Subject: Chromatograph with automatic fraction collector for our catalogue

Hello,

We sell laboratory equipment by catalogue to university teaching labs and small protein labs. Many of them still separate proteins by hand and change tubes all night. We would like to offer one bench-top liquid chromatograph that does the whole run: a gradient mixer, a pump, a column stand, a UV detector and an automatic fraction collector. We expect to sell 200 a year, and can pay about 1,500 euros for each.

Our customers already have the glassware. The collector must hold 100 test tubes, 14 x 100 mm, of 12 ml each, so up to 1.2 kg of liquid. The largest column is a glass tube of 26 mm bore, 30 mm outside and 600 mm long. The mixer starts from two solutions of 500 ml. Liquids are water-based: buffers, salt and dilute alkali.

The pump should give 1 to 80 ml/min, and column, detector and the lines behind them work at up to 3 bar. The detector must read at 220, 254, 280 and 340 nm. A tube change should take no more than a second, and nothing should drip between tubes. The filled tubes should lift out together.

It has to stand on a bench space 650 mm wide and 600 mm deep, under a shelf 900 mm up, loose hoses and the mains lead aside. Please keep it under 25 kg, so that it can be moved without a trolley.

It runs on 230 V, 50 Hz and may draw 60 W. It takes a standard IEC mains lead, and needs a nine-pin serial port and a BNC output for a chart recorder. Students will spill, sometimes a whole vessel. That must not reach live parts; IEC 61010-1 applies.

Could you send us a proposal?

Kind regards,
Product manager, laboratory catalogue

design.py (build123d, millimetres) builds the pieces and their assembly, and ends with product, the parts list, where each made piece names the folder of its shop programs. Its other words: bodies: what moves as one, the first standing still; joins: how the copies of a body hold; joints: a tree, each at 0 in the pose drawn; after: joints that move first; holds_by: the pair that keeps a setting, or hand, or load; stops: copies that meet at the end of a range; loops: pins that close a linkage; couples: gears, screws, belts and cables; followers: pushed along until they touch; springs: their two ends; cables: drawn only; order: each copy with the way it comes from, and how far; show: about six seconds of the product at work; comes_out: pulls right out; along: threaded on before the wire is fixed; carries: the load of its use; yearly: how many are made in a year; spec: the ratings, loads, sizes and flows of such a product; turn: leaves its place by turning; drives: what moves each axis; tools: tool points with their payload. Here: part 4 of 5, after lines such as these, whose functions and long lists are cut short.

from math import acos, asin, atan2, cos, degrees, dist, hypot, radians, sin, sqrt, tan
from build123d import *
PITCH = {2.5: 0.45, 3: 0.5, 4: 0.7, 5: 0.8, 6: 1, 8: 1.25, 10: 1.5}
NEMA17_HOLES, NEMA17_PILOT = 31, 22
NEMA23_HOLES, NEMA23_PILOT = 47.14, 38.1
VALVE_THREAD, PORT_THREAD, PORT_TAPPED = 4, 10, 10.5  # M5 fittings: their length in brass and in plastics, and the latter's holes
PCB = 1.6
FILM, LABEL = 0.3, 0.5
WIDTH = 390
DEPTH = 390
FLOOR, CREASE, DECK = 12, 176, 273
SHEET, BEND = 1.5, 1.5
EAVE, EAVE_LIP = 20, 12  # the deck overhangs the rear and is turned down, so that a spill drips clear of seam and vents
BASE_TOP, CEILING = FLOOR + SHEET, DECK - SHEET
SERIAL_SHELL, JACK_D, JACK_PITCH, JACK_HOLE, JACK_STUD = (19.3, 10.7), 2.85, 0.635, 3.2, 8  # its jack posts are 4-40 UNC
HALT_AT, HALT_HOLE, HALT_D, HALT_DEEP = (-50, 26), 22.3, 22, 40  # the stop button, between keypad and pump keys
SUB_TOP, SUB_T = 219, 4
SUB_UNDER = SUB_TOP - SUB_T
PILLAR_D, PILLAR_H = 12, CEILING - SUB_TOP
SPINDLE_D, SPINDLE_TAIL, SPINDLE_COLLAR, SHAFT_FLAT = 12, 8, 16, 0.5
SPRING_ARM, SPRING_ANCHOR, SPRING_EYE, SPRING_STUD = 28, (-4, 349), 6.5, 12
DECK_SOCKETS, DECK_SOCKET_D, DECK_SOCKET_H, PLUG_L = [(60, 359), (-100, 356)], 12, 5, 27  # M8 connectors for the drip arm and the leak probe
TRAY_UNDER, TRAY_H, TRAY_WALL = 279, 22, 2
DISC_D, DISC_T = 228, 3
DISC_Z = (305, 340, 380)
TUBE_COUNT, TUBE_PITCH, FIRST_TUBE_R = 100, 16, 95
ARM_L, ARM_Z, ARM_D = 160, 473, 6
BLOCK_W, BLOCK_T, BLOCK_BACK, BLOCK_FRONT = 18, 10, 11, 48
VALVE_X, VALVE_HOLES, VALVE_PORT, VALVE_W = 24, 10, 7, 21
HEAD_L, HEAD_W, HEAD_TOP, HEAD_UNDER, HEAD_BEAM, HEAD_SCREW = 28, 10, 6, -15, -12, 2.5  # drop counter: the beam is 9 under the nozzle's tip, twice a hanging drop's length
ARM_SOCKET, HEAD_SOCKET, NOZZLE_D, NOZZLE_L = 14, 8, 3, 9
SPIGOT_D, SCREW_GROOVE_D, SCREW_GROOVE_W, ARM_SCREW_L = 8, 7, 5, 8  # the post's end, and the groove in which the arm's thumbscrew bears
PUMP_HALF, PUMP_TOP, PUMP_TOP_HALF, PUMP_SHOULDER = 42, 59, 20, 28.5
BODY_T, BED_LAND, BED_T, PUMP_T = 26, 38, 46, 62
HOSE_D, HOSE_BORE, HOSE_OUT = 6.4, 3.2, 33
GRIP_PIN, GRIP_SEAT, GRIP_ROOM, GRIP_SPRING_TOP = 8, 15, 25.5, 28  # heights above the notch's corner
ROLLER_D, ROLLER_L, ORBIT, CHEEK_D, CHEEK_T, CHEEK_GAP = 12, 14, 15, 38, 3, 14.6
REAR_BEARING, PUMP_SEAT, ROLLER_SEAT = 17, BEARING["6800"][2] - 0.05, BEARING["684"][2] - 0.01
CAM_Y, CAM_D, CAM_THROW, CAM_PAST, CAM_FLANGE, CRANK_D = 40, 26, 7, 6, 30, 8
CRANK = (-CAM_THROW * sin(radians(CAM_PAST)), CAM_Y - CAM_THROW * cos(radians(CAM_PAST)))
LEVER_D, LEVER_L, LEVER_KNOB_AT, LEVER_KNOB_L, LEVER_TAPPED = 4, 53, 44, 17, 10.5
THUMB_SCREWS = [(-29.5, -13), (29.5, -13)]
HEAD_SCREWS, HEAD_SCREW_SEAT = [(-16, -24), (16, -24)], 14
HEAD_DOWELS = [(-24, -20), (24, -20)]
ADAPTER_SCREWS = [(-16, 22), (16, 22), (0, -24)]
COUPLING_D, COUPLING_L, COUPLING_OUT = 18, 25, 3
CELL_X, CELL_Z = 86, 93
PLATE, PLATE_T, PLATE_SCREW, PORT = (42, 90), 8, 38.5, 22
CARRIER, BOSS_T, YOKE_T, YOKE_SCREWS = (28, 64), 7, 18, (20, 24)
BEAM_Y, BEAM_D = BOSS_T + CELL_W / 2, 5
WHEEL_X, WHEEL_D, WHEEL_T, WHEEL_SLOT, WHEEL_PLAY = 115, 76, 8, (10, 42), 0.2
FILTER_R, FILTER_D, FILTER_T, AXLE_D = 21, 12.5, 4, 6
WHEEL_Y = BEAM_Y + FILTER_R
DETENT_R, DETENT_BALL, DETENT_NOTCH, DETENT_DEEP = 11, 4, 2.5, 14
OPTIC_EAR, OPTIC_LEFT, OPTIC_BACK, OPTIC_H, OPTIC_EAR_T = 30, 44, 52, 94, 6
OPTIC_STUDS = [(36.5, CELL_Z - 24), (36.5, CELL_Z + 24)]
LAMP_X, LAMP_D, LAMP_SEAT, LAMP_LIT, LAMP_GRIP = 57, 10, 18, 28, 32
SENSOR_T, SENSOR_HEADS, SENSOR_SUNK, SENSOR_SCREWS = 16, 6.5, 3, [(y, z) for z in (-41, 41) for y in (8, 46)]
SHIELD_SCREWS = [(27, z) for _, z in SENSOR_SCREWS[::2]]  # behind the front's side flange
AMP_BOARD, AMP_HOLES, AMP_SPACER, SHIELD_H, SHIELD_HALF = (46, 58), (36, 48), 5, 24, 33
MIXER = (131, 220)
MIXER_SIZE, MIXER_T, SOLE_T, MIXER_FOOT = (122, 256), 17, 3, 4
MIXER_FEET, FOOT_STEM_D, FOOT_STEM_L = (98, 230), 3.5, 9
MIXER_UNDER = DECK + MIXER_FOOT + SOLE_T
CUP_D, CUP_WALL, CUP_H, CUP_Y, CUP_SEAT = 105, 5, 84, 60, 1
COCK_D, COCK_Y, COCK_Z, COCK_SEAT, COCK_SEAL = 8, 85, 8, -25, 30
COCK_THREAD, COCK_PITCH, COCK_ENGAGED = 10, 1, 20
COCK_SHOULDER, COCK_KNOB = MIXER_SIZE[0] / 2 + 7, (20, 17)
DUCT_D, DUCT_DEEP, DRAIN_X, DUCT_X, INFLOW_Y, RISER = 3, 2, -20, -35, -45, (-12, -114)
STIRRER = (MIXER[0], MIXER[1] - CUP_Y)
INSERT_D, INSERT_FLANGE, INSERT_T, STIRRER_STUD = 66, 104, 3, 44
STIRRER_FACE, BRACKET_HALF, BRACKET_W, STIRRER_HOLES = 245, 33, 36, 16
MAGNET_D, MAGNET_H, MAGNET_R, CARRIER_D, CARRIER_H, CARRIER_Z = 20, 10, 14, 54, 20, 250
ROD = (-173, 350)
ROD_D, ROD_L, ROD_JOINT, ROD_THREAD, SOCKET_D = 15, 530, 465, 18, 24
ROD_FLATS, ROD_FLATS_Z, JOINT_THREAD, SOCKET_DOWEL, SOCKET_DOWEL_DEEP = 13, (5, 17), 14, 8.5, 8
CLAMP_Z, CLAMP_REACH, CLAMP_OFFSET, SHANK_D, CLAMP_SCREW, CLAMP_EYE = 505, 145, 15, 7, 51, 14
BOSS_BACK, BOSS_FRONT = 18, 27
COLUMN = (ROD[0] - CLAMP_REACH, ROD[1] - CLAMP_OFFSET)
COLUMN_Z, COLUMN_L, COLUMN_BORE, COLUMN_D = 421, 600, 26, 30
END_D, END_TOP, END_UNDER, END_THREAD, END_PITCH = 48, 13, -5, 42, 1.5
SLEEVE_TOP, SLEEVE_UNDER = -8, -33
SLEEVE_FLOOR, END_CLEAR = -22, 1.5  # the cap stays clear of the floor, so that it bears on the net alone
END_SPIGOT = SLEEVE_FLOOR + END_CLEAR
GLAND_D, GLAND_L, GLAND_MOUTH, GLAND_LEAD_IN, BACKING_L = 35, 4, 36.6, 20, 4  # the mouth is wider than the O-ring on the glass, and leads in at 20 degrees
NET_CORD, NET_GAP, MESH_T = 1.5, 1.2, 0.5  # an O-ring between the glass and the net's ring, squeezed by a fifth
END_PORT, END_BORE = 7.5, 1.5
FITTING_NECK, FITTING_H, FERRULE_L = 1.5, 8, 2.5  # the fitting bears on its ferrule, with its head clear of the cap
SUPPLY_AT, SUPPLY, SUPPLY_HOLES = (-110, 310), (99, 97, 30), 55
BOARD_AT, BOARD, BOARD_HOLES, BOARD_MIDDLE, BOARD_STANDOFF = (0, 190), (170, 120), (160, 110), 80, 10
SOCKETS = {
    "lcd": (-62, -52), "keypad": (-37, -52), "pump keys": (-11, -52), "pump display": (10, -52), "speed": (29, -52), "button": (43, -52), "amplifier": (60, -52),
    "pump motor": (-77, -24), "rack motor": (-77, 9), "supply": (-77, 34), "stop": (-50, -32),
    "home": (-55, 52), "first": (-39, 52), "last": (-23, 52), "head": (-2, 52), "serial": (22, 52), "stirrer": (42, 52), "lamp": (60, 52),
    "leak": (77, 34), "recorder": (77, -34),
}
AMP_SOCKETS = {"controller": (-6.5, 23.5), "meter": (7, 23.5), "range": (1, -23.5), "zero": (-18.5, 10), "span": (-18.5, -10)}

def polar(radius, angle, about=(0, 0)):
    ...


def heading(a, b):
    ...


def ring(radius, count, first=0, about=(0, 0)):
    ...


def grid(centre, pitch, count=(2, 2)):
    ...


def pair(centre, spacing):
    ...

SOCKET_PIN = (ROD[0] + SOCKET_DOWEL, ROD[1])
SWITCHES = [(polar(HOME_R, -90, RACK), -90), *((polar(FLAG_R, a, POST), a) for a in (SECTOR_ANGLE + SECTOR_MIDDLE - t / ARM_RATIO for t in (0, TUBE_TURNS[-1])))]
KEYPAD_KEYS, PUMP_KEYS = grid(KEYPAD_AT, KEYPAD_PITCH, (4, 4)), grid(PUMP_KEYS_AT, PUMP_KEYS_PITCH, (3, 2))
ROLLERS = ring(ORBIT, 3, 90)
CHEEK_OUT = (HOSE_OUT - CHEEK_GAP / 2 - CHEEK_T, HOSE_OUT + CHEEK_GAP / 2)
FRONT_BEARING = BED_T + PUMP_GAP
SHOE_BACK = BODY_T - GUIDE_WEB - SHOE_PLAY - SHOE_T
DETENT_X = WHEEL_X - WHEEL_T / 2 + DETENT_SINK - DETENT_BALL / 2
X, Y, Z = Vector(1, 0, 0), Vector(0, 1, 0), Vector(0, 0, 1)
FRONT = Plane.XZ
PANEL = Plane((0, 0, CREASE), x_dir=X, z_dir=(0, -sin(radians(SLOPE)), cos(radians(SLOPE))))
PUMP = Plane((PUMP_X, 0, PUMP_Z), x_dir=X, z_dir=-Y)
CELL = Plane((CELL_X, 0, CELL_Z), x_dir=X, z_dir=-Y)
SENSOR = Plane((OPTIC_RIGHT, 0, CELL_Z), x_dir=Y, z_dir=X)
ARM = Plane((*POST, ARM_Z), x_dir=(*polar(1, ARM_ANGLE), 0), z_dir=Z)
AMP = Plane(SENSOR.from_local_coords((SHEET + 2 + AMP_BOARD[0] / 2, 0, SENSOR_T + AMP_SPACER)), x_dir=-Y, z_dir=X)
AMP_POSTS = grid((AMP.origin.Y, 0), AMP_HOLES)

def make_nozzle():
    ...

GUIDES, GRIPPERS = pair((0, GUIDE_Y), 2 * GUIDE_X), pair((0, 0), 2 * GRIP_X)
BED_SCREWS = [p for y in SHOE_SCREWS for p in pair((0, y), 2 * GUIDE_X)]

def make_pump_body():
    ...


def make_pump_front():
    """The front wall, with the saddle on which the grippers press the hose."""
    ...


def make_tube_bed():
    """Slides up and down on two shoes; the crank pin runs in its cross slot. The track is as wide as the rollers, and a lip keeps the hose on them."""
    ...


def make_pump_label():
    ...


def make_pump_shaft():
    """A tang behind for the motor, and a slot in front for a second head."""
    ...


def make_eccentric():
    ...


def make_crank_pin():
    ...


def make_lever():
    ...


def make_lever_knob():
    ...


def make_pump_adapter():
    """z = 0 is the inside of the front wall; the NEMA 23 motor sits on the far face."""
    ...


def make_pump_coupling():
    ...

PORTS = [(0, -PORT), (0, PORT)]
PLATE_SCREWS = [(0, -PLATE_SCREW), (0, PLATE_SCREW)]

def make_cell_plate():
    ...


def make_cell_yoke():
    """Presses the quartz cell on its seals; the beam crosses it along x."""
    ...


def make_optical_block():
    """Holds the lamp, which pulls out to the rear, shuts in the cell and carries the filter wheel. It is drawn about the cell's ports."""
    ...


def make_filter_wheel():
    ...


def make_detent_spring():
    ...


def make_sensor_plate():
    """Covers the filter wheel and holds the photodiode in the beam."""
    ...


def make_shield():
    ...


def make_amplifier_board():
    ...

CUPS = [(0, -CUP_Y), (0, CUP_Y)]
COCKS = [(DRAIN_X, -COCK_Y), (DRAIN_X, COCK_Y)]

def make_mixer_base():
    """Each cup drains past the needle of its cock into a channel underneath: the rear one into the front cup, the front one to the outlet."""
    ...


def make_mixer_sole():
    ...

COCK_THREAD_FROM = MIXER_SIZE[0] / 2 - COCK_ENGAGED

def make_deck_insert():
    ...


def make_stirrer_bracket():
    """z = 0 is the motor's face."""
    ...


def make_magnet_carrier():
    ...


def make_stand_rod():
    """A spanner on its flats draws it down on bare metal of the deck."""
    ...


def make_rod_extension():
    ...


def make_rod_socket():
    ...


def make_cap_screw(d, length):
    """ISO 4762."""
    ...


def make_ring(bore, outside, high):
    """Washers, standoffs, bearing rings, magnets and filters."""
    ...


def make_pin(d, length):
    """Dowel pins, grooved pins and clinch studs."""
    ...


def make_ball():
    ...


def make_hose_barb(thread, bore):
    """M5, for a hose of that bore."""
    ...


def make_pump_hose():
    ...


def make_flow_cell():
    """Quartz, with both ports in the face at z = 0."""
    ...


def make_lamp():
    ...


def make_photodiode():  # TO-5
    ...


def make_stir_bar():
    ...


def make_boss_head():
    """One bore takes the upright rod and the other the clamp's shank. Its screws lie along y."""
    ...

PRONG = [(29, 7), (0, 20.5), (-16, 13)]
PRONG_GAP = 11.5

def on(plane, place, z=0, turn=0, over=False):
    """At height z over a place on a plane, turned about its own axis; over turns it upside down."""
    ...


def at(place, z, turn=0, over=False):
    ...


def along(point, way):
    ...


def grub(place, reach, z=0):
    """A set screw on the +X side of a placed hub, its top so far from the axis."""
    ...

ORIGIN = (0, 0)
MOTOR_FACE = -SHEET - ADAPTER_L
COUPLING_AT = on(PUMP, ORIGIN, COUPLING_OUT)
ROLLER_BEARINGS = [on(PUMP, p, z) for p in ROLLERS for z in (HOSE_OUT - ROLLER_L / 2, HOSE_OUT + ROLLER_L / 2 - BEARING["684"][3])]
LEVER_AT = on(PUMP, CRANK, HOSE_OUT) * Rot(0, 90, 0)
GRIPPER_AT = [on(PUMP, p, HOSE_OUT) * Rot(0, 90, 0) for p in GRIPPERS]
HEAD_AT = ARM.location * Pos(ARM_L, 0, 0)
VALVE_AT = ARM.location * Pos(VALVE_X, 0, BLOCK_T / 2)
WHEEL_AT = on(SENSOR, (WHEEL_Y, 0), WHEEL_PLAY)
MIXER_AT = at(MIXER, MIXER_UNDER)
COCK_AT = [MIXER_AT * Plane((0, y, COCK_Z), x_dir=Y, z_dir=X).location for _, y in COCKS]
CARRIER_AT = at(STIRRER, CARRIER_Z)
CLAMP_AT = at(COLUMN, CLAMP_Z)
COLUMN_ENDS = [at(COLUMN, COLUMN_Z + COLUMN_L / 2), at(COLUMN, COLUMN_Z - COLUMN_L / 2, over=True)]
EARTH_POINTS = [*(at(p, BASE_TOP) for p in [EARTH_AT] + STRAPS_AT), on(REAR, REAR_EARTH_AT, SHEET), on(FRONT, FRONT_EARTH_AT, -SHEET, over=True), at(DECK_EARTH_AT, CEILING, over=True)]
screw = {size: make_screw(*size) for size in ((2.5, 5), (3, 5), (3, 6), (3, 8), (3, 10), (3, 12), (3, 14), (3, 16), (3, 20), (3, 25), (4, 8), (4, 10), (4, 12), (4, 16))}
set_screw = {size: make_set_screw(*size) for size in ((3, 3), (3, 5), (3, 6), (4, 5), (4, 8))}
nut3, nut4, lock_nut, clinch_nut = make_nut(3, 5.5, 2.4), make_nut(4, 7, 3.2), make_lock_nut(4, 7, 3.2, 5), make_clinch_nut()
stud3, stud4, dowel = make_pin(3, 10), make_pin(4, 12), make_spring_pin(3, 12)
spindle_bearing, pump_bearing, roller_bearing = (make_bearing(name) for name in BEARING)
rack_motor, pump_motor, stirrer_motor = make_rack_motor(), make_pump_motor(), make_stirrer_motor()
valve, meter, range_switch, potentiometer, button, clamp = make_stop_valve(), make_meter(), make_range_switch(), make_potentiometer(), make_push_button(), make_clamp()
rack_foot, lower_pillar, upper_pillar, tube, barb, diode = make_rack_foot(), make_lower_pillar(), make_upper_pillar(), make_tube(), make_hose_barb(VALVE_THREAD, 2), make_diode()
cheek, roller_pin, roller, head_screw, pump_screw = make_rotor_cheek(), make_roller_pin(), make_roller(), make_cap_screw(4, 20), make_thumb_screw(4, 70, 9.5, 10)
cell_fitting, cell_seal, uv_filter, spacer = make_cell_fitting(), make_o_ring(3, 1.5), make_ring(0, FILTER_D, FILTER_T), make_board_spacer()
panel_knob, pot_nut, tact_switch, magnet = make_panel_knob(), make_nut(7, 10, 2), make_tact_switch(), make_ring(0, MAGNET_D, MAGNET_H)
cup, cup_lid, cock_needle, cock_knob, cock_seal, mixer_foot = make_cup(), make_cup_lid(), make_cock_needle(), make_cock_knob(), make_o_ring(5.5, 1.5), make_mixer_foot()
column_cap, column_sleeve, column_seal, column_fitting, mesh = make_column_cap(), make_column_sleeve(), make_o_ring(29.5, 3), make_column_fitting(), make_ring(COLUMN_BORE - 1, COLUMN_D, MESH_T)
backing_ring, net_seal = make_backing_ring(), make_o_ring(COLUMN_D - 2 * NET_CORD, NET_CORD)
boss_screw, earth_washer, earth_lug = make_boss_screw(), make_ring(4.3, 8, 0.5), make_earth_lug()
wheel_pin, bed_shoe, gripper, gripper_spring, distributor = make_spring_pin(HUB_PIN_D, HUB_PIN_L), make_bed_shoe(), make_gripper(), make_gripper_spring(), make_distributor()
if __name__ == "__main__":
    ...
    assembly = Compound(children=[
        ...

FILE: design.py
        HEAD_AT * Pos(-HEAD_L / 2 + HEAD_SOCKET / 2, 0, (ARM_D - 0.05) / 2 + 3) * set_screw[3, 3],  # Head set screw-1
        HEAD_AT * Pos(0, 0, HEAD_TOP) * make_nozzle(),  # Nozzle-1
        HEAD_AT * along((NOZZLE_D / 2 - 0.03 + 14, 0, HEAD_SCREW), X) * screw[3, 14],  # Nozzle screw-1
        HEAD_AT * along((HEAD_L / 2 + 1, 0, HEAD_BEAM), -X) * diode,  # Drop lamp-1
        HEAD_AT * along((-HEAD_L / 2 - 1, 0, HEAD_BEAM), X) * diode,  # Drop sensor-1
        VALVE_AT * valve[0],  # Stop valve-1
        VALVE_AT * valve[1],  # Valve coil-1
        VALVE_AT * valve[2],  # Valve nut-1
        *[VALVE_AT * at(p, -BLOCK_T, over=True) * screw[3, 14] for p in pair(ORIGIN, VALVE_HOLES)],  # Valve screw
        *[VALVE_AT * along((0, s * VALVE_W / 2, VALVE_PORT), Y * s) * barb for s in (-1, 1)],  # Hose barb

        on(PUMP, ORIGIN, -SHEET) * make_pump_adapter(),  # Pump adapter-1
        *[on(PUMP, p) * screw[4, 10] for p in ADAPTER_SCREWS],  # Adapter screw
        on(PUMP, ORIGIN, MOTOR_FACE) * pump_motor[0],  # Pump motor-1
        on(PUMP, ORIGIN, MOTOR_FACE) * pump_motor[1],  # Pump motor shaft-1
        *[on(PUMP, p, MOTOR_FACE - 5, over=True) * screw[4, 12] for p in grid(ORIGIN, (NEMA23_HOLES, NEMA23_HOLES))],  # Pump motor screw
        COUPLING_AT * make_pump_coupling(),  # Pump coupling-1
        grub(COUPLING_AT, 4 - SHAFT_FLAT + 5, 7 - COUPLING_L) * set_screw[4, 5],  # Hub set screw-3
        PUMP.location * make_pump_body(),  # Pump body-1
        PUMP.location * make_pump_front(),  # Pump front-1
        *[on(PUMP, p, BODY_T - 7) * dowel for p in HEAD_DOWELS],  # Pump dowel
        *[on(PUMP, p, HEAD_SCREW_SEAT, over=True) * head_screw for p in HEAD_SCREWS],  # Pump screw
        *[on(PUMP, p, PUMP_T) * pump_screw for p in THUMB_SCREWS],  # Pump thumbscrew
        *[on(PUMP, ORIGIN, z) * pump_bearing[0] for z in (REAR_BEARING, FRONT_BEARING)],  # Pump bearing inner
        *[on(PUMP, ORIGIN, z) * pump_bearing[1] for z in (REAR_BEARING, FRONT_BEARING)],  # Pump bearing outer
        PUMP.location * make_pump_shaft(),  # Pump shaft-1
        *[on(PUMP, ORIGIN, z) * cheek for z in CHEEK_OUT],  # Rotor cheek
        *[on(PUMP, p, HOSE_OUT) * roller_pin for p in ROLLERS],  # Roller pin
        *[on(PUMP, p, HOSE_OUT) * roller for p in ROLLERS],  # Roller
        *[place * roller_bearing[0] for place in ROLLER_BEARINGS],  # Roller bearing inner
        *[place * roller_bearing[1] for place in ROLLER_BEARINGS],  # Roller bearing outer
        on(PUMP, (0, CAM_Y), turn=-CAM_PAST) * make_eccentric(),  # Eccentric-1
        on(PUMP, CRANK) * make_crank_pin(),  # Crank pin-1
        LEVER_AT * make_lever(),  # Lever-1
        LEVER_AT * Pos(0, 0, LEVER_KNOB_AT) * make_lever_knob(),  # Lever knob-1
        PUMP.location * make_tube_bed(),  # Tube bed-1
        on(PUMP, ORIGIN, BED_T - LABEL) * make_pump_label(),  # Pump label-1
        *[on(PUMP, p, SHOE_BACK) * bed_shoe for p in GUIDES],  # Bed shoe
        *[on(PUMP, p, SHOE_BACK, over=True) * screw[3, 16] for p in BED_SCREWS],  # Bed screw
        *[place * gripper for place in GRIPPER_AT],  # Gripper
        *[place * along((0, GRIP_SEAT, 0), Y) * gripper_spring for place in GRIPPER_AT],  # Gripper spring
        *[PUMP.location * along((s * PUMP_HALF, GRIP_PIN, HOSE_OUT), X * -s) * dowel for s in (-1, 1)],  # Gripper pin
        PUMP.location * make_pump_hose(),  # Pump hose-1

        *[on(FRONT, p, over=True) * make_pin(4, 15) for p in OPTIC_STUDS],  # Optics stud
        CELL.location * make_optical_block(),  # Optical block-1
        *[on(FRONT, p, -SHEET - OPTIC_EAR_T, over=True) * nut4 for p in OPTIC_STUDS],  # Optics nut
        along((LAMP_X, OPTIC_BACK - LAMP_SEAT, CELL_Z), Y) * make_lamp(),  # UV lamp-1
        along((LAMP_X - LAMP_D / 2 + 0.1 - 8, OPTIC_BACK - LAMP_SEAT / 2, CELL_Z), -X) * set_screw[4, 8],  # Lamp set screw-1
        CELL.location * make_cell_plate(),  # Cell plate-1
        *[on(CELL, p, PLATE_T) * screw[4, 16] for p in PLATE_SCREWS],  # Plate screw
        *[on(CELL, p, PLATE_T) * cell_fitting for p in PORTS],  # Cell fitting
        *[on(CELL, p, 0.6 - BOSS_T) * cell_seal for p in PORTS],  # Cell seal
        on(CELL, ORIGIN, -BOSS_T) * make_flow_cell(),  # Flow cell-1
        on(CELL, ORIGIN, -BOSS_T) * make_cell_yoke(),  # Cell yoke-1
        *[on(CELL, p, -BOSS_T - YOKE_T, over=True) * screw[3, 25] for p in grid(ORIGIN, YOKE_SCREWS)],  # Yoke screw
        on(SENSOR, (WHEEL_Y, 0), -11) * make_pin(AXLE_D, 24),  # Wheel axle-1
        WHEEL_AT * make_filter_wheel(),  # Filter wheel-1
        *[WHEEL_AT * Pos(*p, WHEEL_T - FILTER_T - 1) * uv_filter for p in ring(FILTER_R, 4)],  # UV filter
        Pos(DETENT_X, WHEEL_Y + DETENT_R, CELL_Z) * make_ball(),  # Detent ball-1
        on(SENSOR, (WHEEL_Y + DETENT_R, 0), -DETENT_DEEP) * make_detent_spring(),  # Detent spring-1
        SENSOR.location * make_sensor_plate(),  # Sensor plate-1
        on(SENSOR, (BEAM_Y, 0), SENSOR_T) * make_photodiode(),  # Photodiode-1
        *[on(SENSOR, p, SENSOR_T) * spacer for p in AMP_POSTS],  # Board spacer
        AMP.location * make_amplifier_board(),  # Amplifier board-1
        *[on(SENSOR, p, SENSOR_T + AMP_SPACER + PCB) * screw[3, 12] for p in AMP_POSTS],  # Amplifier screw
        on(SENSOR, ORIGIN, SENSOR_T) * make_shield(),  # Shield-1
        *[on(SENSOR, p, SENSOR_T + SHEET) * screw[3, 8] for p in SHIELD_SCREWS],  # Shield screw
        *[on(SENSOR, p, SENSOR_T - SENSOR_SUNK) * screw[3, 20] for p in SENSOR_SCREWS],  # Sensor screw

        at(STIRRER, CEILING) * make_deck_insert(),  # Deck insert-1
        at(STIRRER, STIRRER_FACE) * make_stirrer_bracket(),  # Stirrer bracket-1
        *[at(p, CEILING - INSERT_T - SHEET, over=True) * lock_nut for p in pair(STIRRER, 2 * STIRRER_STUD)],  # Stirrer nut
        at(STIRRER, STIRRER_FACE) * stirrer_motor[0],  # Stirrer motor-1
        at(STIRRER, STIRRER_FACE) * stirrer_motor[1],  # Stirrer motor shaft-1
        *[at(p, STIRRER_FACE + SHEET) * screw[2.5, 5] for p in pair(STIRRER, STIRRER_HOLES)],  # Stirrer screw
        CARRIER_AT * make_magnet_carrier(),  # Magnet carrier-1
        grub(CARRIER_AT, 1.15 + 5, 4) * set_screw[3, 5],  # Carrier set screw-1
        *[CARRIER_AT * Pos(*p, CARRIER_H - MAGNET_H) * magnet for p in ring(MAGNET_R, 2, 90)],  # Magnet
        along((*STIRRER, MIXER_UNDER + MIXER_T - CUP_SEAT + 3.5), Y) * make_stir_bar(),  # Stir bar-1
        MIXER_AT * make_mixer_base(),  # Mixer base-1
        MIXER_AT * make_mixer_sole(),  # Mixer sole-1
        *[at(p, DECK + MIXER_FOOT) * mixer_foot for p in grid(MIXER, MIXER_FEET)],  # Mixer foot
        *[MIXER_AT * Pos(*p, MIXER_T - CUP_SEAT) * cup for p in CUPS],  # Cup
        *[MIXER_AT * Pos(*p, MIXER_T - CUP_SEAT + CUP_H) * cup_lid for p in CUPS],  # Cup lid
        *[place * cock_needle for place in COCK_AT],  # Cock needle
        *[place * Pos(0, 0, COCK_SEAL) * cock_seal for place in COCK_AT],  # Cock seal
        *[place * Pos(0, 0, COCK_SHOULDER) * cock_knob for place in COCK_AT],  # Cock knob
        MIXER_AT * along((RISER[0], -MIXER_SIZE[1] / 2, COCK_Z), -Y) * make_hose_barb(PORT_THREAD, 3),  # Outlet barb-1

        at(ROD, SUB_TOP) * make_rod_socket(),  # Rod socket-1
        at(ROD, SUB_UNDER, over=True) * make_cap_screw(6, 12),  # Socket screw-1
        at(SOCKET_PIN, SUB_TOP + SOCKET_DOWEL_DEEP, over=True) * dowel,  # Socket dowel-1
        at(ROD, DECK) * make_stand_rod(),  # Stand rod-1
        at(ROD, DECK + ROD_JOINT) * make_rod_extension(),  # Rod extension-1
        at(ROD, CLAMP_Z) * make_boss_head(),  # Boss head-1
        along((ROD[0], ROD[1] + ROD_D / 2, CLAMP_Z), Y) * boss_screw,  # Boss screw-1
        along((ROD[0], COLUMN[1] - SHANK_D / 2, CLAMP_Z), -Y) * boss_screw,  # Boss screw-2
        CLAMP_AT * clamp[0],  # Clamp shank-1
        CLAMP_AT * clamp[1],  # Clamp jaw-1
        CLAMP_AT * on(FRONT, (CLAMP_SCREW, 0), PRONG[0][1] + 2.5) * clamp[2],  # Clamp nut-1
        *[CLAMP_AT * at(ORIGIN, z, over=bool(z)) * clamp[3] for z in (0, PRONG_GAP, -PRONG_GAP)],  # Prong sleeve
        at(COLUMN, COLUMN_Z - COLUMN_L / 2) * make_ring(COLUMN_BORE, COLUMN_D, COLUMN_L),  # Column glass-1
        *[place * column_sleeve for place in COLUMN_ENDS],  # Column sleeve
        *[place * Pos(0, 0, SLEEVE_FLOOR) * backing_ring for place in COLUMN_ENDS],  # Backing ring
        *[place * Pos(0, 0, SLEEVE_FLOOR + BACKING_L + GLAND_L / 2) * column_seal for place in COLUMN_ENDS],  # Column seal
        *[place * Pos(0, 0, NET_GAP / 2) * net_seal for place in COLUMN_ENDS],  # Net seal
        *[place * Pos(0, 0, NET_GAP) * mesh for place in COLUMN_ENDS],  # Bed mesh
        *[place * Pos(0, 0, NET_GAP + MESH_T) * distributor for place in COLUMN_ENDS],  # Distributor
        *[place * column_cap for place in COLUMN_ENDS],  # Column cap
        *[place * Pos(0, 0, END_TOP) * column_fitting for place in COLUMN_ENDS],  # Column fitting
    ])


# ---- What the product is made of, and how it works

def copies(name, last, first=1):
    return [f"{name}-{k}" for k in range(first, last + 1)]


def made(name, material, finish, **more):
    return {name: {"folder": name.lower().replace(" ", "_"), "material": material, "finish": finish, **more}}


def standard(size, *names, **more):
    return {name: {"bought": size, **more} for name in names}


def unit(name, bought, finish, material, grams, **more):
    return {name: {"bought": bought, "finish": finish, "material": material, "grams": grams, **more}}


def thread(male, d, start, end, pitch=None):
    return {"male": male, "d": d, "pitch": pitch or PITCH[d], "from": list(start), "to": list(end)}


def axial(male, d, z0, z1, pitch=None, places=(ORIGIN,)):
    return [thread(male, d, (*p, z0), (*p, z1), pitch) for p in places]


def connector(name, poles):
    """A sealed socket in the deck, with a lead to the controller, and the plug that screws into it."""
    threads = axial(True, DECK_SOCKET_D, DECK_SOCKET_H, -SHEET, 1) + axial(False, 8, DECK_SOCKET_H, DECK_SOCKET_H - 7, 1)
    return {**unit(f"{name} socket", f"M8 panel socket, {poles}-pole, IP67, with sealing ring and lead", "nickel", "brass", 9, threads=threads),
            **unit(f"{name} plug", f"M8 cable plug, {poles}-pole, IP67", BLACK_PLASTIC, "PA6", 6, threads=axial(True, 8, 0, -6, 1))}


def put(names, way=Z, travel=30, **more):
    return {"put": [names] if isinstance(names, str) else names, "from": list(way), "travel": travel, **more}


def group(name, first, *steps):
    return {"group": name, "steps": [{"put": [first] if isinstance(first, str) else first}, *steps]}


def earthing(way, last, first=1):
    """The lug lies on metal that was masked from the paint, and the toothed washer locks its nut."""
    return [put(copies(f"Earth {name}", last, first), way) for name in ("lug", "washer", "nut")]


def joined(names, other, how):
    return [[name, other, how] for name in names]


def paired(names, others, how):
    return [[a, b, how] for a, b in zip(names, others)]


def rings(name, k):
    return [f"{name} inner-{k}", f"{name} outer-{k}"]


def hinge(name, moves, point, axis, base="frame", **more):
    return {"name": name, "type": "hinge", "on": base, "moves": moves, "at": list(point), "axis": list(axis), **more}


def spot(place, *point):
    """A point of a placed piece."""
    return (place * Pos(*point)).position


def way_of(place, *direction):
    return spot(place, *direction) - place.position


def lead(d, finish, *corners, body="frame"):
    """A lead that runs straight between corners and bends round them at four times its diameter."""
    points = [Vector(*c) for c in corners]
    ways = [(b - a).normalized() for a, b in zip(points, points[1:])]
    through = [(points[0], ways[0])]
    for p, a, b in zip(points[1:], ways, ways[1:]):
        leg = max(4 * d * tan(radians(a.get_angle(b)) / 2), 2)
        through += [(p - a * leg, a), (p + b * leg, b)]
    return {"d": d, "finish": finish, "through": [[body, list(p), list(w)] for p, w in through + [(points[-1], ways[-1])]]}


def wires(colours, across, *corners, pitch=2.5):
    """Single cores side by side, at the pitch of their plug."""
    return [lead(1.4, f"{colour} plastic", *(Vector(*c) + across * pitch * (k - (len(colours) - 1) / 2) for c in corners)) for k, colour in enumerate(colours)]


def hose(d, finish, body, points, first=None, last=None):
    """A hose that flows through its points."""
    p = [Vector(*q) for q in points]
    ways = [((p[min(k + 1, len(p) - 1)] - p[k]).normalized() if k < len(p) - 1 else Vector()) + ((p[k] - p[k - 1]).normalized() if k else Vector()) for k in range(len(p))]
    ways[0], ways[-1] = Vector(first or ways[0]), Vector(last or ways[-1])
    return {"d": d, "finish": finish, "through": [[body, list(q), list(w.normalized())] for q, w in zip(p, ways)]}


def hank(centre, radius, first, quarters, creep):
    """Points of a coil of spare hose that faces the front; it runs clockwise if quarters is negative."""
    way = 1 if quarters > 0 else -1
    return [(x, centre[1] + creep * k / 4, z) for k in range(abs(quarters) + 1) for x, z in [polar(radius, first + 90 * k * way, (centre[0], centre[2]))]]

def to_socket(name, z):
    """The last two corners of a lead that drops into a socket of the controller from height z."""
    x, y = BOARD_AT[0] + SOCKETS[name][0], BOARD_AT[1] + SOCKETS[name][1]
    return (x, y, z), (x, y, FLOOR + BOARD_STANDOFF + PCB)


def from_panel(place, depth, clear=80):
    """The first two corners of a lead that leaves the back of a part on the panel."""
    start = PANEL.from_local_coords((*place, -depth))
    return start, start + PANEL.z_dir * (clear - start.Y) / PANEL.z_dir.Y


def to_amplifier(name, clear):
    end = AMP.from_local_coords((*AMP_SOCKETS[name], PCB))
    return (end.X + 13, clear, end.Z), end + X * 13, end


def from_switch(k, side, run):
    place = at(SWITCHES[k][0], SUB_UNDER, SWITCHES[k][1], over=True)
    end = spot(place, 0, side * run, 2)
    return spot(place, 0, side * 3.2, 2), end, (end.X, end.Y, 160)


def lug(k, run=0):
    """The end of an earth lug's barrel, or a place so far beyond it."""
    return spot(EARTH_POINTS[k], 0, 13 + run, 1.6)


def flow(inlet, outlet, bore, bar=0.01, **valves):
    return {"of": "water", "bar": bar, "in": list(inlet), "out": list(outlet), "bore": bore, **valves}


def pumping(turns):
    """The pump after so many turns, with its rollers rolling on the hose and the stirrer running."""
    return {"pump": 360 * turns, "stirrer": 720 * turns, **{f"roller {k}": -360 * turns * (2 * ORBIT / ROLLER_D + 1) for k in (1, 2, 3)}}


BEIGE, PUMP_BEIGE, BLUE, GREEN, RED = "#b5b39f paint", "#c4bfb4 plastic", "#23308f plastic", "#2f9c88 plastic", "#c81e2d plastic"
STEEL, STAINLESS, ALUMINIUM, BRASS, ACETAL = "steel DC01", "stainless steel 303", "aluminium 6061-T6", "brass C360", "acetal (POM)"
BLACK, BLACK_PLASTIC, WHITE = "black anodised", "black plastic", "white plastic"
A2 = {"material": "stainless steel A2", "finish": "stainless steel"}
OUT = PANEL.z_dir
ARM_X, ARM_Y = ARM.x_dir, ARM.y_dir
RACK_MOTOR_NAME = "NEMA 17 stepper motor 1.8 deg, 1.2 A, 0.4 N m"
PUMP_MOTOR_NAME = "NEMA 23 stepper motor 1.8 deg, 1.5 A, 1.1 N m"
STIRRER_MOTOR_NAME = "RS-385 DC motor 24 V 5 W, 20 mN m"
VALVE_NAME = "2/2 solenoid valve, media-isolated, normally open, M5, 24 V 3 W"
METER_NAME = "digital panel meter DIN 72 x 36, 5 V"
RANGE_NAME = "interlocked two-pole push switch bank, 7 keys, with its divider"
POT_NAME = "potentiometer 16 mm, 10 k, with friction and end stops"
BUTTON_NAME = "latching push switch 12 mm, 24 V 1 A"
STOP_NAME = "latching stop button 22 mm, twist to release, IP65, opening contact 24 V DC 5 A"
CLAMP_NAME = "three-prong laboratory clamp, a screw clip for glassware to 50 mm"
COLUMN_REACH, COLUMN_ANGLE = dist(ROD, COLUMN), heading(ROD, COLUMN) % 360
COLUMN_SWING = (degrees(asin((DEPTH + EAVE + COLUMN_D / 2 - ROD[1]) / COLUMN_REACH)) - COLUMN_ANGLE, 360 - degrees(acos((-WIDTH / 2 - END_D / 2 - ROD[0]) / COLUMN_REACH)) - COLUMN_ANGLE)
COLUMN_SLIDE = (COLUMN_L / 2 + END_TOP + FITTING_H - COLUMN_Z, ROD_L + DECK - CLAMP_Z + 13)
TERMINALS_Y, TERMINALS_Z, TABS_Y = SUPPLY_AT[1] + SUPPLY[1] / 2 - 7.5, BASE_TOP + 16, DEPTH - 30
EARTH_LOOP_Y = 270  # the inlet's earth lead loops forward to here, so that it is still slack when line and neutral come taut
COLUMN_END = ("Column sleeve", "Backing ring", "Column seal", "Net seal", "Bed mesh", "Distributor", "Column cap", "Column fitting")
RACK_SPEED, COCK_OPEN = 180, 720
KEYPAD_SWITCHES, PUMP_SWITCHES = copies("Tact switch", len(KEYPAD_KEYS)), copies("Tact switch", len(KEYPAD_KEYS + PUMP_KEYS), len(KEYPAD_KEYS) + 1)
TWO_CORES, THREE_CORES = ("red", "black"), ("red", "yellow", "black")
PLUG_TOP, SOCKET_UNDER, TRAY_LEAD = DECK + DECK_SOCKET_H + PLUG_L, CEILING - 12, TRAY_UNDER + TRAY_WALL + 1.5
COIL_PLUG = spot(VALVE_AT, 0, 20, 33)
ALONG_ARM = [spot(HEAD_AT, -40, 0, -4.2), spot(ARM.location, 70, 3, -3), spot(ARM.location, 46, 12, 8), spot(VALVE_AT, 7, 12.5, 30)]

product = {
    "name": "Liquid chromatograph with automatic fraction collector",
    "yearly": 200,
    "pieces": {
        **made("Base", STEEL, BEIGE), **made("Front", STEEL, BEIGE), **made("Rear", STEEL, BEIGE), **made("Cover", STEEL, BEIGE),
        **made("Inlet hood", STEEL, BEIGE), **made("Drip shield", "aluminium 5052-H32", "aluminium"),
        **made("Overlay", "PC", BLUE), **made("Diagram plate", "PET", BLUE), **made("Pump label", "PET", BLUE),
        **made("Subplate", "mild steel S235", "zinc steel"), **made("Pillar", ALUMINIUM, "aluminium"),
        **made("Spindle housing", ALUMINIUM, "aluminium"), **made("Bearing spacer", ALUMINIUM, "aluminium"), **made("Bearing cap", ALUMINIUM, "aluminium"),
        **made("Spindle", STAINLESS, "stainless steel"), **made("Spindle wheel", ACETAL, WHITE), **made("Spindle pinion", BRASS, "brass"), **made("Motor pinion", BRASS, "brass"),
        **made("Idler stud", STAINLESS, "stainless steel"), **made("Idler wheel", ACETAL, WHITE), **made("Idler pinion", BRASS, "brass"),
        **made("Sector", ACETAL, BLACK_PLASTIC), **made("Stop arm", ALUMINIUM, "aluminium"),
        **made("Spring post", BRASS, "brass", threads=axial(True, 4, -1.4, -SPRING_STUD)), **made("Arm spring", "stainless steel 304", "stainless steel"),
        **made("Post housing", ALUMINIUM, BLACK), **made("Post bush", "phosphor bronze", "bronze"), **made("Post", STAINLESS, "stainless steel"), **made("Post collar", ALUMINIUM, BLACK),
        **made("Tray", "ABS", BLACK_PLASTIC), **made("Tray collar", "ABS", BLACK_PLASTIC), **made("Tray spout", "ABS", BLACK_PLASTIC), **made("Tray foot", "ABS", BLACK_PLASTIC),
        **made("Bottom disc", "acrylic", GREEN), **made("Middle disc", "acrylic", GREEN), **made("Top disc", "acrylic", GREEN),
        **made("Rack hub", ALUMINIUM, "aluminium", threads=axial(True, 8, DISC_Z[2] - DISC_Z[0] + 2.5, DISC_Z[2] - DISC_Z[0] + 14)),
        **made("Rack knob", BRASS, "chrome", threads=axial(False, 8, 0, 13)), **made("Rack foot", ALUMINIUM, "aluminium", threads=axial(True, 4, 1.4, 10)),
        **made("Lower pillar", ALUMINIUM, BLACK, threads=axial(False, 4, 0, 9) + axial(True, 4, DISC_Z[1] - DISC_Z[0] - DISC_T + 1.4, DISC_Z[1] - DISC_Z[0] - DISC_T + 10)),
        **made("Upper pillar", ALUMINIUM, BLACK, threads=axial(False, 4, 0, 9)), **made("Dust cover wall", "acrylic", "clear"), **made("Dust cover lid", "acrylic", "clear"), **made("Dust cover ear", "acrylic", "clear"),
        **made("Arm block", ALUMINIUM, BLACK), **made("Arm rod", STAINLESS, "stainless steel"), **made("Drip head", ALUMINIUM, "aluminium"), **made("Nozzle", "stainless steel 316", "stainless steel"),
        **made("Pump adapter", ALUMINIUM, "aluminium"), **made("Pump coupling", STAINLESS, "stainless steel"),
        **made("Pump body", "ABS", PUMP_BEIGE), **made("Pump front", "ABS", PUMP_BEIGE), **made("Tube bed", "ABS", PUMP_BEIGE),
        **made("Bed shoe", ACETAL, WHITE), **made("Gripper", ACETAL, WHITE), **made("Gripper spring", "stainless steel 304", "stainless steel"),
        **made("Pump shaft", STAINLESS, "stainless steel"), **made("Rotor cheek", STAINLESS, "stainless steel"), **made("Roller pin", STAINLESS, "stainless steel"), **made("Roller", STAINLESS, "stainless steel"),
        **made("Eccentric", BRASS, "brass"), **made("Crank pin", STAINLESS, "stainless steel"),
        **made("Lever", "stainless steel 420", "stainless steel", threads=axial(True, 4, LEVER_KNOB_AT, LEVER_L)),
        **made("Lever knob", "ABS", BLACK_PLASTIC, threads=axial(False, 4, 0, LEVER_TAPPED)),
        **made("Optical block", ALUMINIUM, BLACK), **made("Cell plate", ACETAL, BLACK_PLASTIC), **made("Cell yoke", ACETAL, BLACK_PLASTIC), **made("Filter wheel", ALUMINIUM, BLACK),
        **made("Detent spring", "stainless steel 304", "stainless steel"), **made("Sensor plate", ALUMINIUM, BLACK), **made("Board spacer", BRASS, "brass"), **made("Shield", STEEL, "zinc steel"),
        **made("Controller board", "FR4", "green"), **made("Keypad board", "FR4", "green"), **made("Pump key board", "FR4", "green"), **made("Amplifier board", "FR4", "green"),
        **made("Deck insert", "ABS", WHITE), **made("Stirrer bracket", "aluminium 5052-H32", "aluminium"), **made("Magnet carrier", ALUMINIUM, "aluminium"),
        **made("Mixer base", "acrylic", "clear", threads=[thread(False, COCK_THREAD, (MIXER_SIZE[0] / 2, y, COCK_Z), (COCK_THREAD_FROM - 1.5 * COCK_PITCH, y, COCK_Z), COCK_PITCH) for _, y in COCKS]),
        **made("Mixer sole", "acrylic", "clear"), **made("Cup", "acrylic", "clear"), **made("Cup lid", "acrylic", "#5e1220 plastic"),
        **made("Cock needle", ACETAL, RED, threads=axial(True, COCK_THREAD, COCK_THREAD_FROM, COCK_SHOULDER, COCK_PITCH)),
        **made("Rod socket", STAINLESS, "stainless steel", threads=axial(False, 10, PILLAR_H, PILLAR_H - ROD_THREAD - 1)),
        **made("Stand rod", STAINLESS, "stainless steel", threads=axial(True, 10, -3, -ROD_THREAD) + axial(False, 8, ROD_JOINT, ROD_JOINT - JOINT_THREAD - 1)),
        **made("Rod extension", STAINLESS, "stainless steel", threads=axial(True, 8, -2.5, -JOINT_THREAD)), **made("Distributor", ACETAL, WHITE), **made("Backing ring", ACETAL, WHITE),
        **made("Column cap", ACETAL, WHITE, threads=axial(True, END_THREAD, END_UNDER - 3, END_SPIGOT, END_PITCH)),
        **made("Column sleeve", "ABS", WHITE, threads=axial(False, END_THREAD, SLEEVE_TOP, SLEEVE_FLOOR + 4, END_PITCH)),

        **standard("CLINCH M4", "Base nut", "Front nut", "Rear nut"),
        **standard("ISO7045 M2.5x5", "Stirrer screw"), **standard("ISO7045 M3x5", "Supply screw"),
        **standard("ISO7045 M3x6", "Board screw", "Key board screw", "Display screw", "Range screw", "Switch screw", "Hub screw"),
        **standard("ISO7045 M3x8", "Shield screw", "Cap screw", "Rack motor screw"), **standard("ISO7045 M3x10", "Inlet screw", "Hood screw", "Relief screw"), **standard("ISO7045 M3x12", "Amplifier screw"),
        **standard("ISO7045 M3x14", "Nozzle screw", "Valve screw", **A2), **standard("ISO7045 M3x16", "Bed screw"), **standard("ISO7045 M3x20", "Sensor screw"), **standard("ISO7045 M3x25", "Yoke screw"),
        **standard("ISO7045 M4x8", "Cover screw", "Base screw", "Housing screw"), **standard("ISO7045 M4x10", "Subplate screw", "Rack screw", "Adapter screw"),
        **standard("ISO7045 M4x12", "Foot screw", "Pump motor screw"), **standard("ISO7045 M4x16", "Plate screw"),
        **standard("ISO4762 M4x20", "Pump screw"), **standard("ISO4762 M6x12", "Socket screw"),
        **standard("ISO4026 M3x3", "Head set screw"), **standard("ISO4026 M3x5", "Carrier set screw", **A2), **standard("ISO4026 M3x6", "Arm set screw"),
        **standard("ISO4026 M4x5", "Hub set screw"), **standard("ISO4026 M4x8", "Lamp set screw"), **standard("ISO7089 M6", "Idler washer"),
        **standard("ISO4032 M3", "Inverter nut", "Socket nut", "Hood nut", "Relief nut"), **standard("ISO4032 M4", "Earth nut", "Optics nut"), **standard("ISO10511 M4", "Anchor nut", "Stirrer nut"), **standard("ISO7040 M6", "Idler nut"),
        **standard("STUD M3x10", "Inverter stud"), **standard("STUD M4x12", "Earth stud"), **standard("STUD M4x12", "Deck stud", finish=BEIGE), **standard("STUD M4x15", "Optics stud"),
        **standard("STANDOFF M3x8", "Key standoff", "Display standoff"), **standard("STANDOFF M3x10", "Board standoff"),
        **standard("ISO2338 6x24", "Wheel axle"),
        **standard("BEARING 6001", "Spindle bearing inner", "Spindle bearing outer"), **standard("BEARING 6800", "Pump bearing inner", "Pump bearing outer"),
        **standard("BEARING 684", "Roller bearing inner", "Roller bearing outer"),
        **standard("DIN6799 5", "Idler clip"), **standard("BALL 4", "Detent ball", **A2), **standard("MAGNET 20x10", "Magnet"),
        **standard("ORING 3x1.5", "Cell seal"), **standard("ORING 5.5x1.5", "Cock seal"), **standard("ORING 29.5x3", "Column seal"), **standard("ORING 27x1.5", "Net seal"),

        **unit("Vane", "slotted spring pin ISO 8752 2 x 14", "blackened steel", "spring steel", 0.2), **unit("Wheel pin", "slotted spring pin ISO 8752 3 x 28", "blackened steel", "spring steel", 1),
        **standard("slotted spring pin ISO 8752 3 x 12", "Pump dowel", "Gripper pin", "Socket dowel", finish="blackened steel", material="spring steel", grams=0.4),
        **unit("Drive pin", "grooved pin ISO 8745 4 x 12", "stainless steel", "stainless steel 303", 1.2), **unit("Stop pin", "grooved pin ISO 8745 6 x 18", "zinc steel", "steel", 4),
        **unit("Earth washer", "toothed lock washer DIN 6798 A 4.3", "zinc steel", "steel", 0.1),
        **unit("Foot", "rubber foot 22 x 12 with steel washer", "black rubber", "rubber", 5), **unit("Grommet", "push-in rubber grommet, bore 20, for a 25 hole in 1.5 sheet", "black rubber", "rubber EPDM", 2),
        **unit("Mixer foot", "push-in rubber foot 14 x 4 with stem, for a 3.5 hole", "red rubber", "rubber", 0.7),
        **connector("Arm", 5), **connector("Probe", 3), **unit("Deck socket nut", "panel nut M12 x 1", "nickel", "brass", 2, threads=axial(False, DECK_SOCKET_D, 0, 3, 1)),
        **unit("Leak probe", "two-electrode leak probe with lead, 5 V", BLACK_PLASTIC, "ABS", 6),
        **unit("Power supply", "enclosed switching supply 230 V to 24 V 3.2 A 75 W", "aluminium", "aluminium", 260, threads=axial(False, 3, 0, 4.5, places=pair(ORIGIN, SUPPLY_HOLES))),
        **unit("Lamp inverter", "potted mercury lamp inverter 24 V 6 W", BLACK_PLASTIC, "PBT-GF30 V0", 70), **unit("Earth lug", "ring terminal M4", "tin", "copper", 1),
        **unit("Mains inlet", "IEC 60320 C14 inlet with 2 A fuse and two-pole switch, 250 V", BLACK_PLASTIC, "PA6 V0", 30),
        **unit("Serial socket", "D-sub 9 socket", "zinc steel", "steel", 7),
        **unit("Jack post", "D-sub jack post 4-40 UNC", "nickel", "brass", 1, threads=axial(True, JACK_D, 0, -JACK_STUD, JACK_PITCH)),
        **unit("Jack nut", "small nut 4-40 UNC", "nickel", "brass", 0.2, threads=axial(False, JACK_D, 0, 1.6, JACK_PITCH)),
        **unit("Recorder socket", "insulated BNC panel socket", "nickel", "brass", 9, threads=axial(True, 9.5, 0, -9, 0.8)), **unit("Recorder nut", "BNC socket nut", "nickel", "brass", 1, threads=axial(False, 9.5, 0, 2.4, 0.8)),
        **unit("LCD", "graphic LCD module 128 x 64, 5 V", "#0c0c16 plastic", "glass", 45), **unit("Pump display", "six-digit LED display module, 5 V", "#2a1214 plastic", "PC", 14),
        **unit("Tact switch", "tact switch 6 x 6 x 8.5, 0.25 travel, 12 V 50 mA", BLACK_PLASTIC, "PA6", 0.3),
        **unit("Panel meter", METER_NAME, "#34343c plastic", "ABS", 55), **unit("Meter window", METER_NAME, "#0e080c plastic", "PC", 3),
        **unit("Range switch", RANGE_NAME, "zinc steel", "steel", 50), **unit("Range key", RANGE_NAME, "light grey plastic", "ABS", 1),
        **unit("Potentiometer", POT_NAME, "zinc steel", "steel", 7, threads=axial(True, 7, 0, 6, 0.75)), **unit("Potentiometer shaft", POT_NAME, "aluminium", "aluminium", 2),
        **unit("Potentiometer nut", "panel nut M7 x 0.75", "zinc steel", "steel", 1, threads=axial(False, 7, 0, 2, 0.75)), **unit("Panel knob", "fluted knob 16 for a 6 mm D-shaft", "grey plastic", "ABS", 2),
        **unit("Stirrer switch", BUTTON_NAME, BLACK_PLASTIC, "PA6", 5, threads=axial(True, 12, 0, -10, 0.75)), **unit("Stirrer button", BUTTON_NAME, RED, "ABS", 1),
        **unit("Switch nut", "panel nut M12 x 0.75", "zinc steel", "steel", 1, threads=axial(False, 12, 0, 2, 0.75)),
        **unit("Stop switch", STOP_NAME, BLACK_PLASTIC, "PA6", 22, threads=axial(True, HALT_D, 0, -15, 1.5)), **unit("Stop button", STOP_NAME, RED, "ABS", 7),
        **unit("Stop nut", "panel nut M22 x 1.5", "zinc steel", "steel", 6, threads=axial(False, HALT_D, 0, 3, 1.5)),
        **unit("Relief valve", "relief valve with through line, PP and PTFE, barbs for hose of 3 mm bore, set to 3.3 bar", WHITE, "PP", 20),
        **unit("Rack motor", RACK_MOTOR_NAME, "blackened steel", "steel", 275, threads=axial(False, 3, 0, -4.5, places=grid(ORIGIN, (NEMA17_HOLES, NEMA17_HOLES)))),
        **unit("Rack motor shaft", RACK_MOTOR_NAME, "steel", "steel", 7),
        **unit("Pump motor", PUMP_MOTOR_NAME, "blackened steel", "steel", 680), **unit("Pump motor shaft", PUMP_MOTOR_NAME, "steel", "steel", 16),
        **unit("Stirrer motor", STIRRER_MOTOR_NAME, "zinc steel", "steel", 70, threads=axial(False, 2.5, 0, -4, places=pair(ORIGIN, STIRRER_HOLES))),
        **unit("Stirrer motor shaft", STIRRER_MOTOR_NAME, "steel", "steel", 1.2),
        **unit("Slot switch", "slotted optical switch with leads, 5 V", BLACK_PLASTIC, "PC", 2),
        **unit("Test tube", "test tube 14 x 100, 12 ml", "clear", "glass", 6),
        **unit("Arm thumbscrew", "knurled thumb screw M4 x 8 with flat point", "blackened steel", "steel", 4, threads=axial(True, 4, 0, -ARM_SCREW_L)),
        **unit("Pump thumbscrew", "knurled thumb screw M4 x 70", "blackened steel", "steel", 12, threads=axial(True, 4, -50, -70)),
        **unit("Drop lamp", "infrared LED 3 mm, 20 mA, 0.03 W", "clear", "PC", 0.1), **unit("Drop sensor", "phototransistor 3 mm", BLACK_PLASTIC, "PC", 0.1),
        **unit("Stop valve", VALVE_NAME, "brass", "brass", 65, threads=axial(False, 3, 0, 6, places=pair(ORIGIN, VALVE_HOLES))
               + [thread(False, 5, (0, s * VALVE_W / 2, VALVE_PORT), (0, s * 5, VALVE_PORT)) for s in (-1, 1)]),
        **unit("Valve coil", VALVE_NAME, BLACK_PLASTIC, "PA6-GF30", 45), **unit("Valve nut", VALVE_NAME, "nickel", "brass", 2),
        **unit("Hose barb", "hose barb M5 for hose of 2 mm bore, with sealing ring", "stainless steel", "stainless steel 316", 3, threads=axial(True, 5, 0, -VALVE_THREAD)),
        **unit("Outlet barb", "hose barb M5 for hose of 3 mm bore, long thread, with sealing ring", "stainless steel", "stainless steel 316", 4, threads=axial(True, 5, 0, -PORT_THREAD)),
        **unit("Pump hose", "silicone pump tube 3.2 x 6.4", "#d9d9d4 rubber", "silicone", 14, tube=HOSE_D),
        **unit("UV lamp", "low-pressure mercury and zinc pen lamp in quartz, with a phosphor band (214, 254, 280 and 340 nm), 4 W", "clear", "glass", 12),
        **unit("Cell fitting", "tube fitting M5 for 3 mm tube, long thread, with sealing ring", "chrome", "stainless steel 316", 6, threads=axial(True, 5, 0, -PORT_THREAD)),
        **unit("Flow cell", "black-masked quartz flow cell, 4 mm path, 100 microlitres", "clear", "glass", 19),
        **unit("UV filter", "interference filter 12.5 mm (220, 254, 280 or 340 nm, band 20 nm)", "#6a5aa0 glass", "glass", 1), **unit("Photodiode", "UV photodiode TO-5", "nickel", "steel", 1),
        **unit("Stir bar", "PTFE-coated magnetic stir bar 7 x 30", WHITE, "alnico magnet steel", 5), **unit("Cock knob", "fluted knob 20 for a 6 mm D-shaft", BLACK_PLASTIC, "bakelite", 6),
        **unit("Boss head", "closed laboratory boss head for rods of 15 and 7 mm", "chrome", "zinc", 85, threads=[thread(False, 6, (0, BOSS_BACK, 0), (0, ROD_D / 2, 0)), thread(False, 6, (0, -BOSS_FRONT, 0), (0, -CLAMP_OFFSET - SHANK_D / 2, 0))]),
        **unit("Boss screw", "knob screw M6 x 20", "#1f4fc4 plastic", "steel", 10, threads=axial(True, 6, 0, 20)),
        **unit("Clamp shank", CLAMP_NAME, "chrome", "steel", 72, threads=[thread(True, 4, (CLAMP_SCREW, 0, 0), (CLAMP_SCREW, PRONG[0][1] - 26, 0))]), **unit("Clamp jaw", CLAMP_NAME, "chrome", "zinc", 25),
        **unit("Clamp nut", CLAMP_NAME, "#1f4fc4 plastic", "PA6", 2, threads=axial(False, 4, 0, 12)), **unit("Prong sleeve", CLAMP_NAME, "#c81e2d rubber", "rubber", 2),
        **unit("Column glass", "borosilicate column tube 26 x 600 with ground ends", "clear", "glass", 235), **unit("Bed mesh", "nylon bed net in a ring, 30 mm", WHITE, "PA6", 0.3),
        **unit("Column fitting", "finger-tight fitting M6 for 2 mm tube, with ferrule", WHITE, "PTFE", 2, threads=axial(True, 6, FITTING_NECK, FERRULE_L - END_PORT)),
    },
    "bodies": {
        "frame": ["Base-1"],
        "rack": ["Spindle-1", "Drive pin-1", "Spindle wheel-1", "Wheel pin-1", "Vane-1", "Spindle pinion-1", "Stop arm-1", "Wheel pin-3", *copies("Spindle bearing inner", 2), "Rack hub-1", "Bottom disc-1",
                 "Middle disc-1", "Top disc-1", "Rack knob-1", *(c for name in ("Hub screw", "Rack foot", "Lower pillar", "Upper pillar", "Rack screw") for c in copies(name, 3)), *copies("Test tube", TUBE_COUNT)],
        "rack rotor": ["Rack motor shaft-1", "Motor pinion-1", "Hub set screw-1"],
        "idler": ["Idler wheel-1", "Idler pinion-1", "Stop pin-1"],
        "arm": ["Post-1", "Post collar-1", "Hub set screw-2", "Sector-1", "Wheel pin-2", "Spring post-1", "Anchor nut-1", "Arm block-1", "Arm thumbscrew-1", "Arm rod-1", "Arm set screw-1", "Drip head-1",
                "Head set screw-1", "Nozzle-1", "Nozzle screw-1", "Drop lamp-1", "Drop sensor-1", "Stop valve-1", "Valve coil-1", "Valve nut-1", *copies("Valve screw", 2), *copies("Hose barb", 2)],
        "pump rotor": ["Pump shaft-1", "Pump motor shaft-1", "Pump coupling-1", "Hub set screw-3", *copies("Pump bearing inner", 2), *copies("Rotor cheek", 2), *copies("Roller pin", 3), *copies("Roller bearing inner", 6)],
        **{f"roller {k}": [f"Roller-{k}", *copies("Roller bearing outer", 2 * k, 2 * k - 1)] for k in (1, 2, 3)},
        "lever": ["Eccentric-1", "Crank pin-1", "Lever-1", "Lever knob-1"],
        "tube bed": ["Tube bed-1", "Pump label-1", *copies("Bed shoe", 2), *copies("Bed screw", 4), *copies("Gripper pin", 2)],
        **{f"gripper {k}": [f"Gripper-{k}"] for k in (1, 2)},
        "stirrer": ["Stirrer motor shaft-1", "Magnet carrier-1", "Carrier set screw-1", *copies("Magnet", 2), "Stir bar-1"],
        "filter wheel": ["Filter wheel-1", *copies("UV filter", 4)],
        "detent": ["Detent ball-1"],
        **{f"cock {k}": [f"Cock needle-{k}", f"Cock knob-{k}", f"Cock seal-{k}"] for k in (1, 2)},
        **{f"knob {k}": [f"Potentiometer shaft-{k}", f"Panel knob-{k}"] for k in (1, 2, 3)},
        "column": ["Boss head-1", "Boss screw-2", "Clamp shank-1", "Clamp jaw-1", "Clamp nut-1", *copies("Prong sleeve", 3), "Column glass-1",
                   *(c for name in COLUMN_END for c in copies(name, 2))],
        "boss screw": ["Boss screw-1"],
    },
    # Set screws go in with thread locker. Epoxy holds the lever, the column's sleeves and the magnets, and locks the lever's knob on its thread; acrylic and tray are solvent cemented.
    # The deck insert is bedded in silicone, which seals its opening. The bed's shoes, the eccentric, its crank pin and the filter wheel's detent are greased with PTFE grease.
    "joins": [
        *joined(copies("Base nut", 8) + copies("Board standoff", 6) + copies("Inverter stud", 2) + copies("Earth stud", 4), "Base-1", "press"),
        *joined(copies("Front nut", 7) + copies("Key standoff", 6) + copies("Display standoff", 8) + copies("Optics stud", 2) + ["Earth stud-6"], "Front-1", "press"),
        *joined(copies("Rear nut", 7) + ["Earth stud-5"], "Rear-1", "press"), *joined(copies("Deck stud", 6) + ["Earth stud-7"], "Cover-1", "press"),
        *joined(["Overlay-1", "Diagram plate-1"], "Front-1", "glue"), ["Pump label-1", "Tube bed-1", "glue"], ["Panel meter-1", "Front-1", "snap"],
        *paired(copies("Panel knob", 3), copies("Potentiometer shaft", 3), "press"), *joined(KEYPAD_SWITCHES, "Keypad board-1", "solder"), *joined(PUMP_SWITCHES, "Pump key board-1", "solder"),
        *joined(copies("Spindle bearing inner", 2) + ["Drive pin-1"], "Spindle-1", "press"), *joined(copies("Spindle bearing outer", 2), "Spindle housing-1", "press"),
        ["Vane-1", "Spindle wheel-1", "press"], *joined(["Idler pinion-1", "Stop pin-1"], "Idler wheel-1", "press"), ["Idler clip-1", "Idler stud-1", "snap"],
        *joined(copies("Post bush", 2), "Post housing-1", "press"), *joined(["Spindle-1", "Spindle wheel-1"], "Wheel pin-1", "press"), *joined(["Post-1", "Sector-1"], "Wheel pin-2", "press"),
        *joined(["Spindle-1", "Spindle pinion-1", "Stop arm-1"], "Wheel pin-3", "press"),
        *joined(copies("Grommet", 2), "Cover-1", "snap"), ["Deck insert-1", "Cover-1", "glue"], ["Socket dowel-1", "Rod socket-1", "press"], ["Leak probe-1", "Tray-1", "rests"],
        *joined(copies("Gripper pin", 2), "Tube bed-1", "press"),
        *joined(copies("Tray foot", 6) + ["Tray collar-1", "Tray spout-1"], "Tray-1", "glue"), *joined(copies("Tray foot", 6) + copies("Mixer foot", 4), "Cover-1", "rests"),
        ["Rack hub-1", "Spindle-1", "rests"], *joined(copies("Test tube", TUBE_COUNT), "Bottom disc-1", "rests"),
        *joined(["Dust cover lid-1", "Dust cover ear-1"], "Dust cover wall-1", "glue"), ["Dust cover wall-1", "Tray-1", "rests"], *joined(["Drop lamp-1", "Drop sensor-1"], "Drip head-1", "glue"),
        *joined(copies("Pump dowel", 2) + ["Pump bearing outer-1"], "Pump body-1", "press"), ["Pump bearing outer-2", "Pump front-1", "press"],
        *joined(copies("Pump bearing inner", 2) + copies("Rotor cheek", 2), "Pump shaft-1", "press"), *(j for c in copies("Rotor cheek", 2) for j in joined(copies("Roller pin", 3), c, "press")),
        *(j for k in (1, 2, 3) for side, host in (("inner", "Roller pin"), ("outer", "Roller")) for j in joined(copies(f"Roller bearing {side}", 2 * k, 2 * k - 1), f"{host}-{k}", "press")),
        ["Crank pin-1", "Eccentric-1", "press"], *joined(["Crank pin-1", "Lever knob-1"], "Lever-1", "glue"), ["Wheel axle-1", "Optical block-1", "press"], *joined(copies("UV filter", 4), "Filter wheel-1", "glue"), ["Photodiode-1", "Amplifier board-1", "solder"], ["Photodiode-1", "Sensor plate-1", "glue"],
        *joined(copies("Magnet", 2), "Magnet carrier-1", "glue"),
        *joined(copies("Magnet", 2), "Stir bar-1", "magnet"),  # the bar lies loose in the cup, and the field turns it through the floor; it is listed with the rotor
        *joined(copies("Cup", 2) + ["Mixer sole-1"], "Mixer base-1", "glue"), *joined(copies("Mixer foot", 4), "Mixer base-1", "press"),
        *paired(copies("Cup lid", 2), copies("Cup", 2), "rests"), *paired(copies("Cock knob", 2), copies("Cock needle", 2), "press"),
        *joined(copies("Column sleeve", 2), "Column glass-1", "glue"), ["Prong sleeve-1", "Clamp shank-1", "press"], *joined(copies("Prong sleeve", 3, 2), "Clamp jaw-1", "press"),
    ],
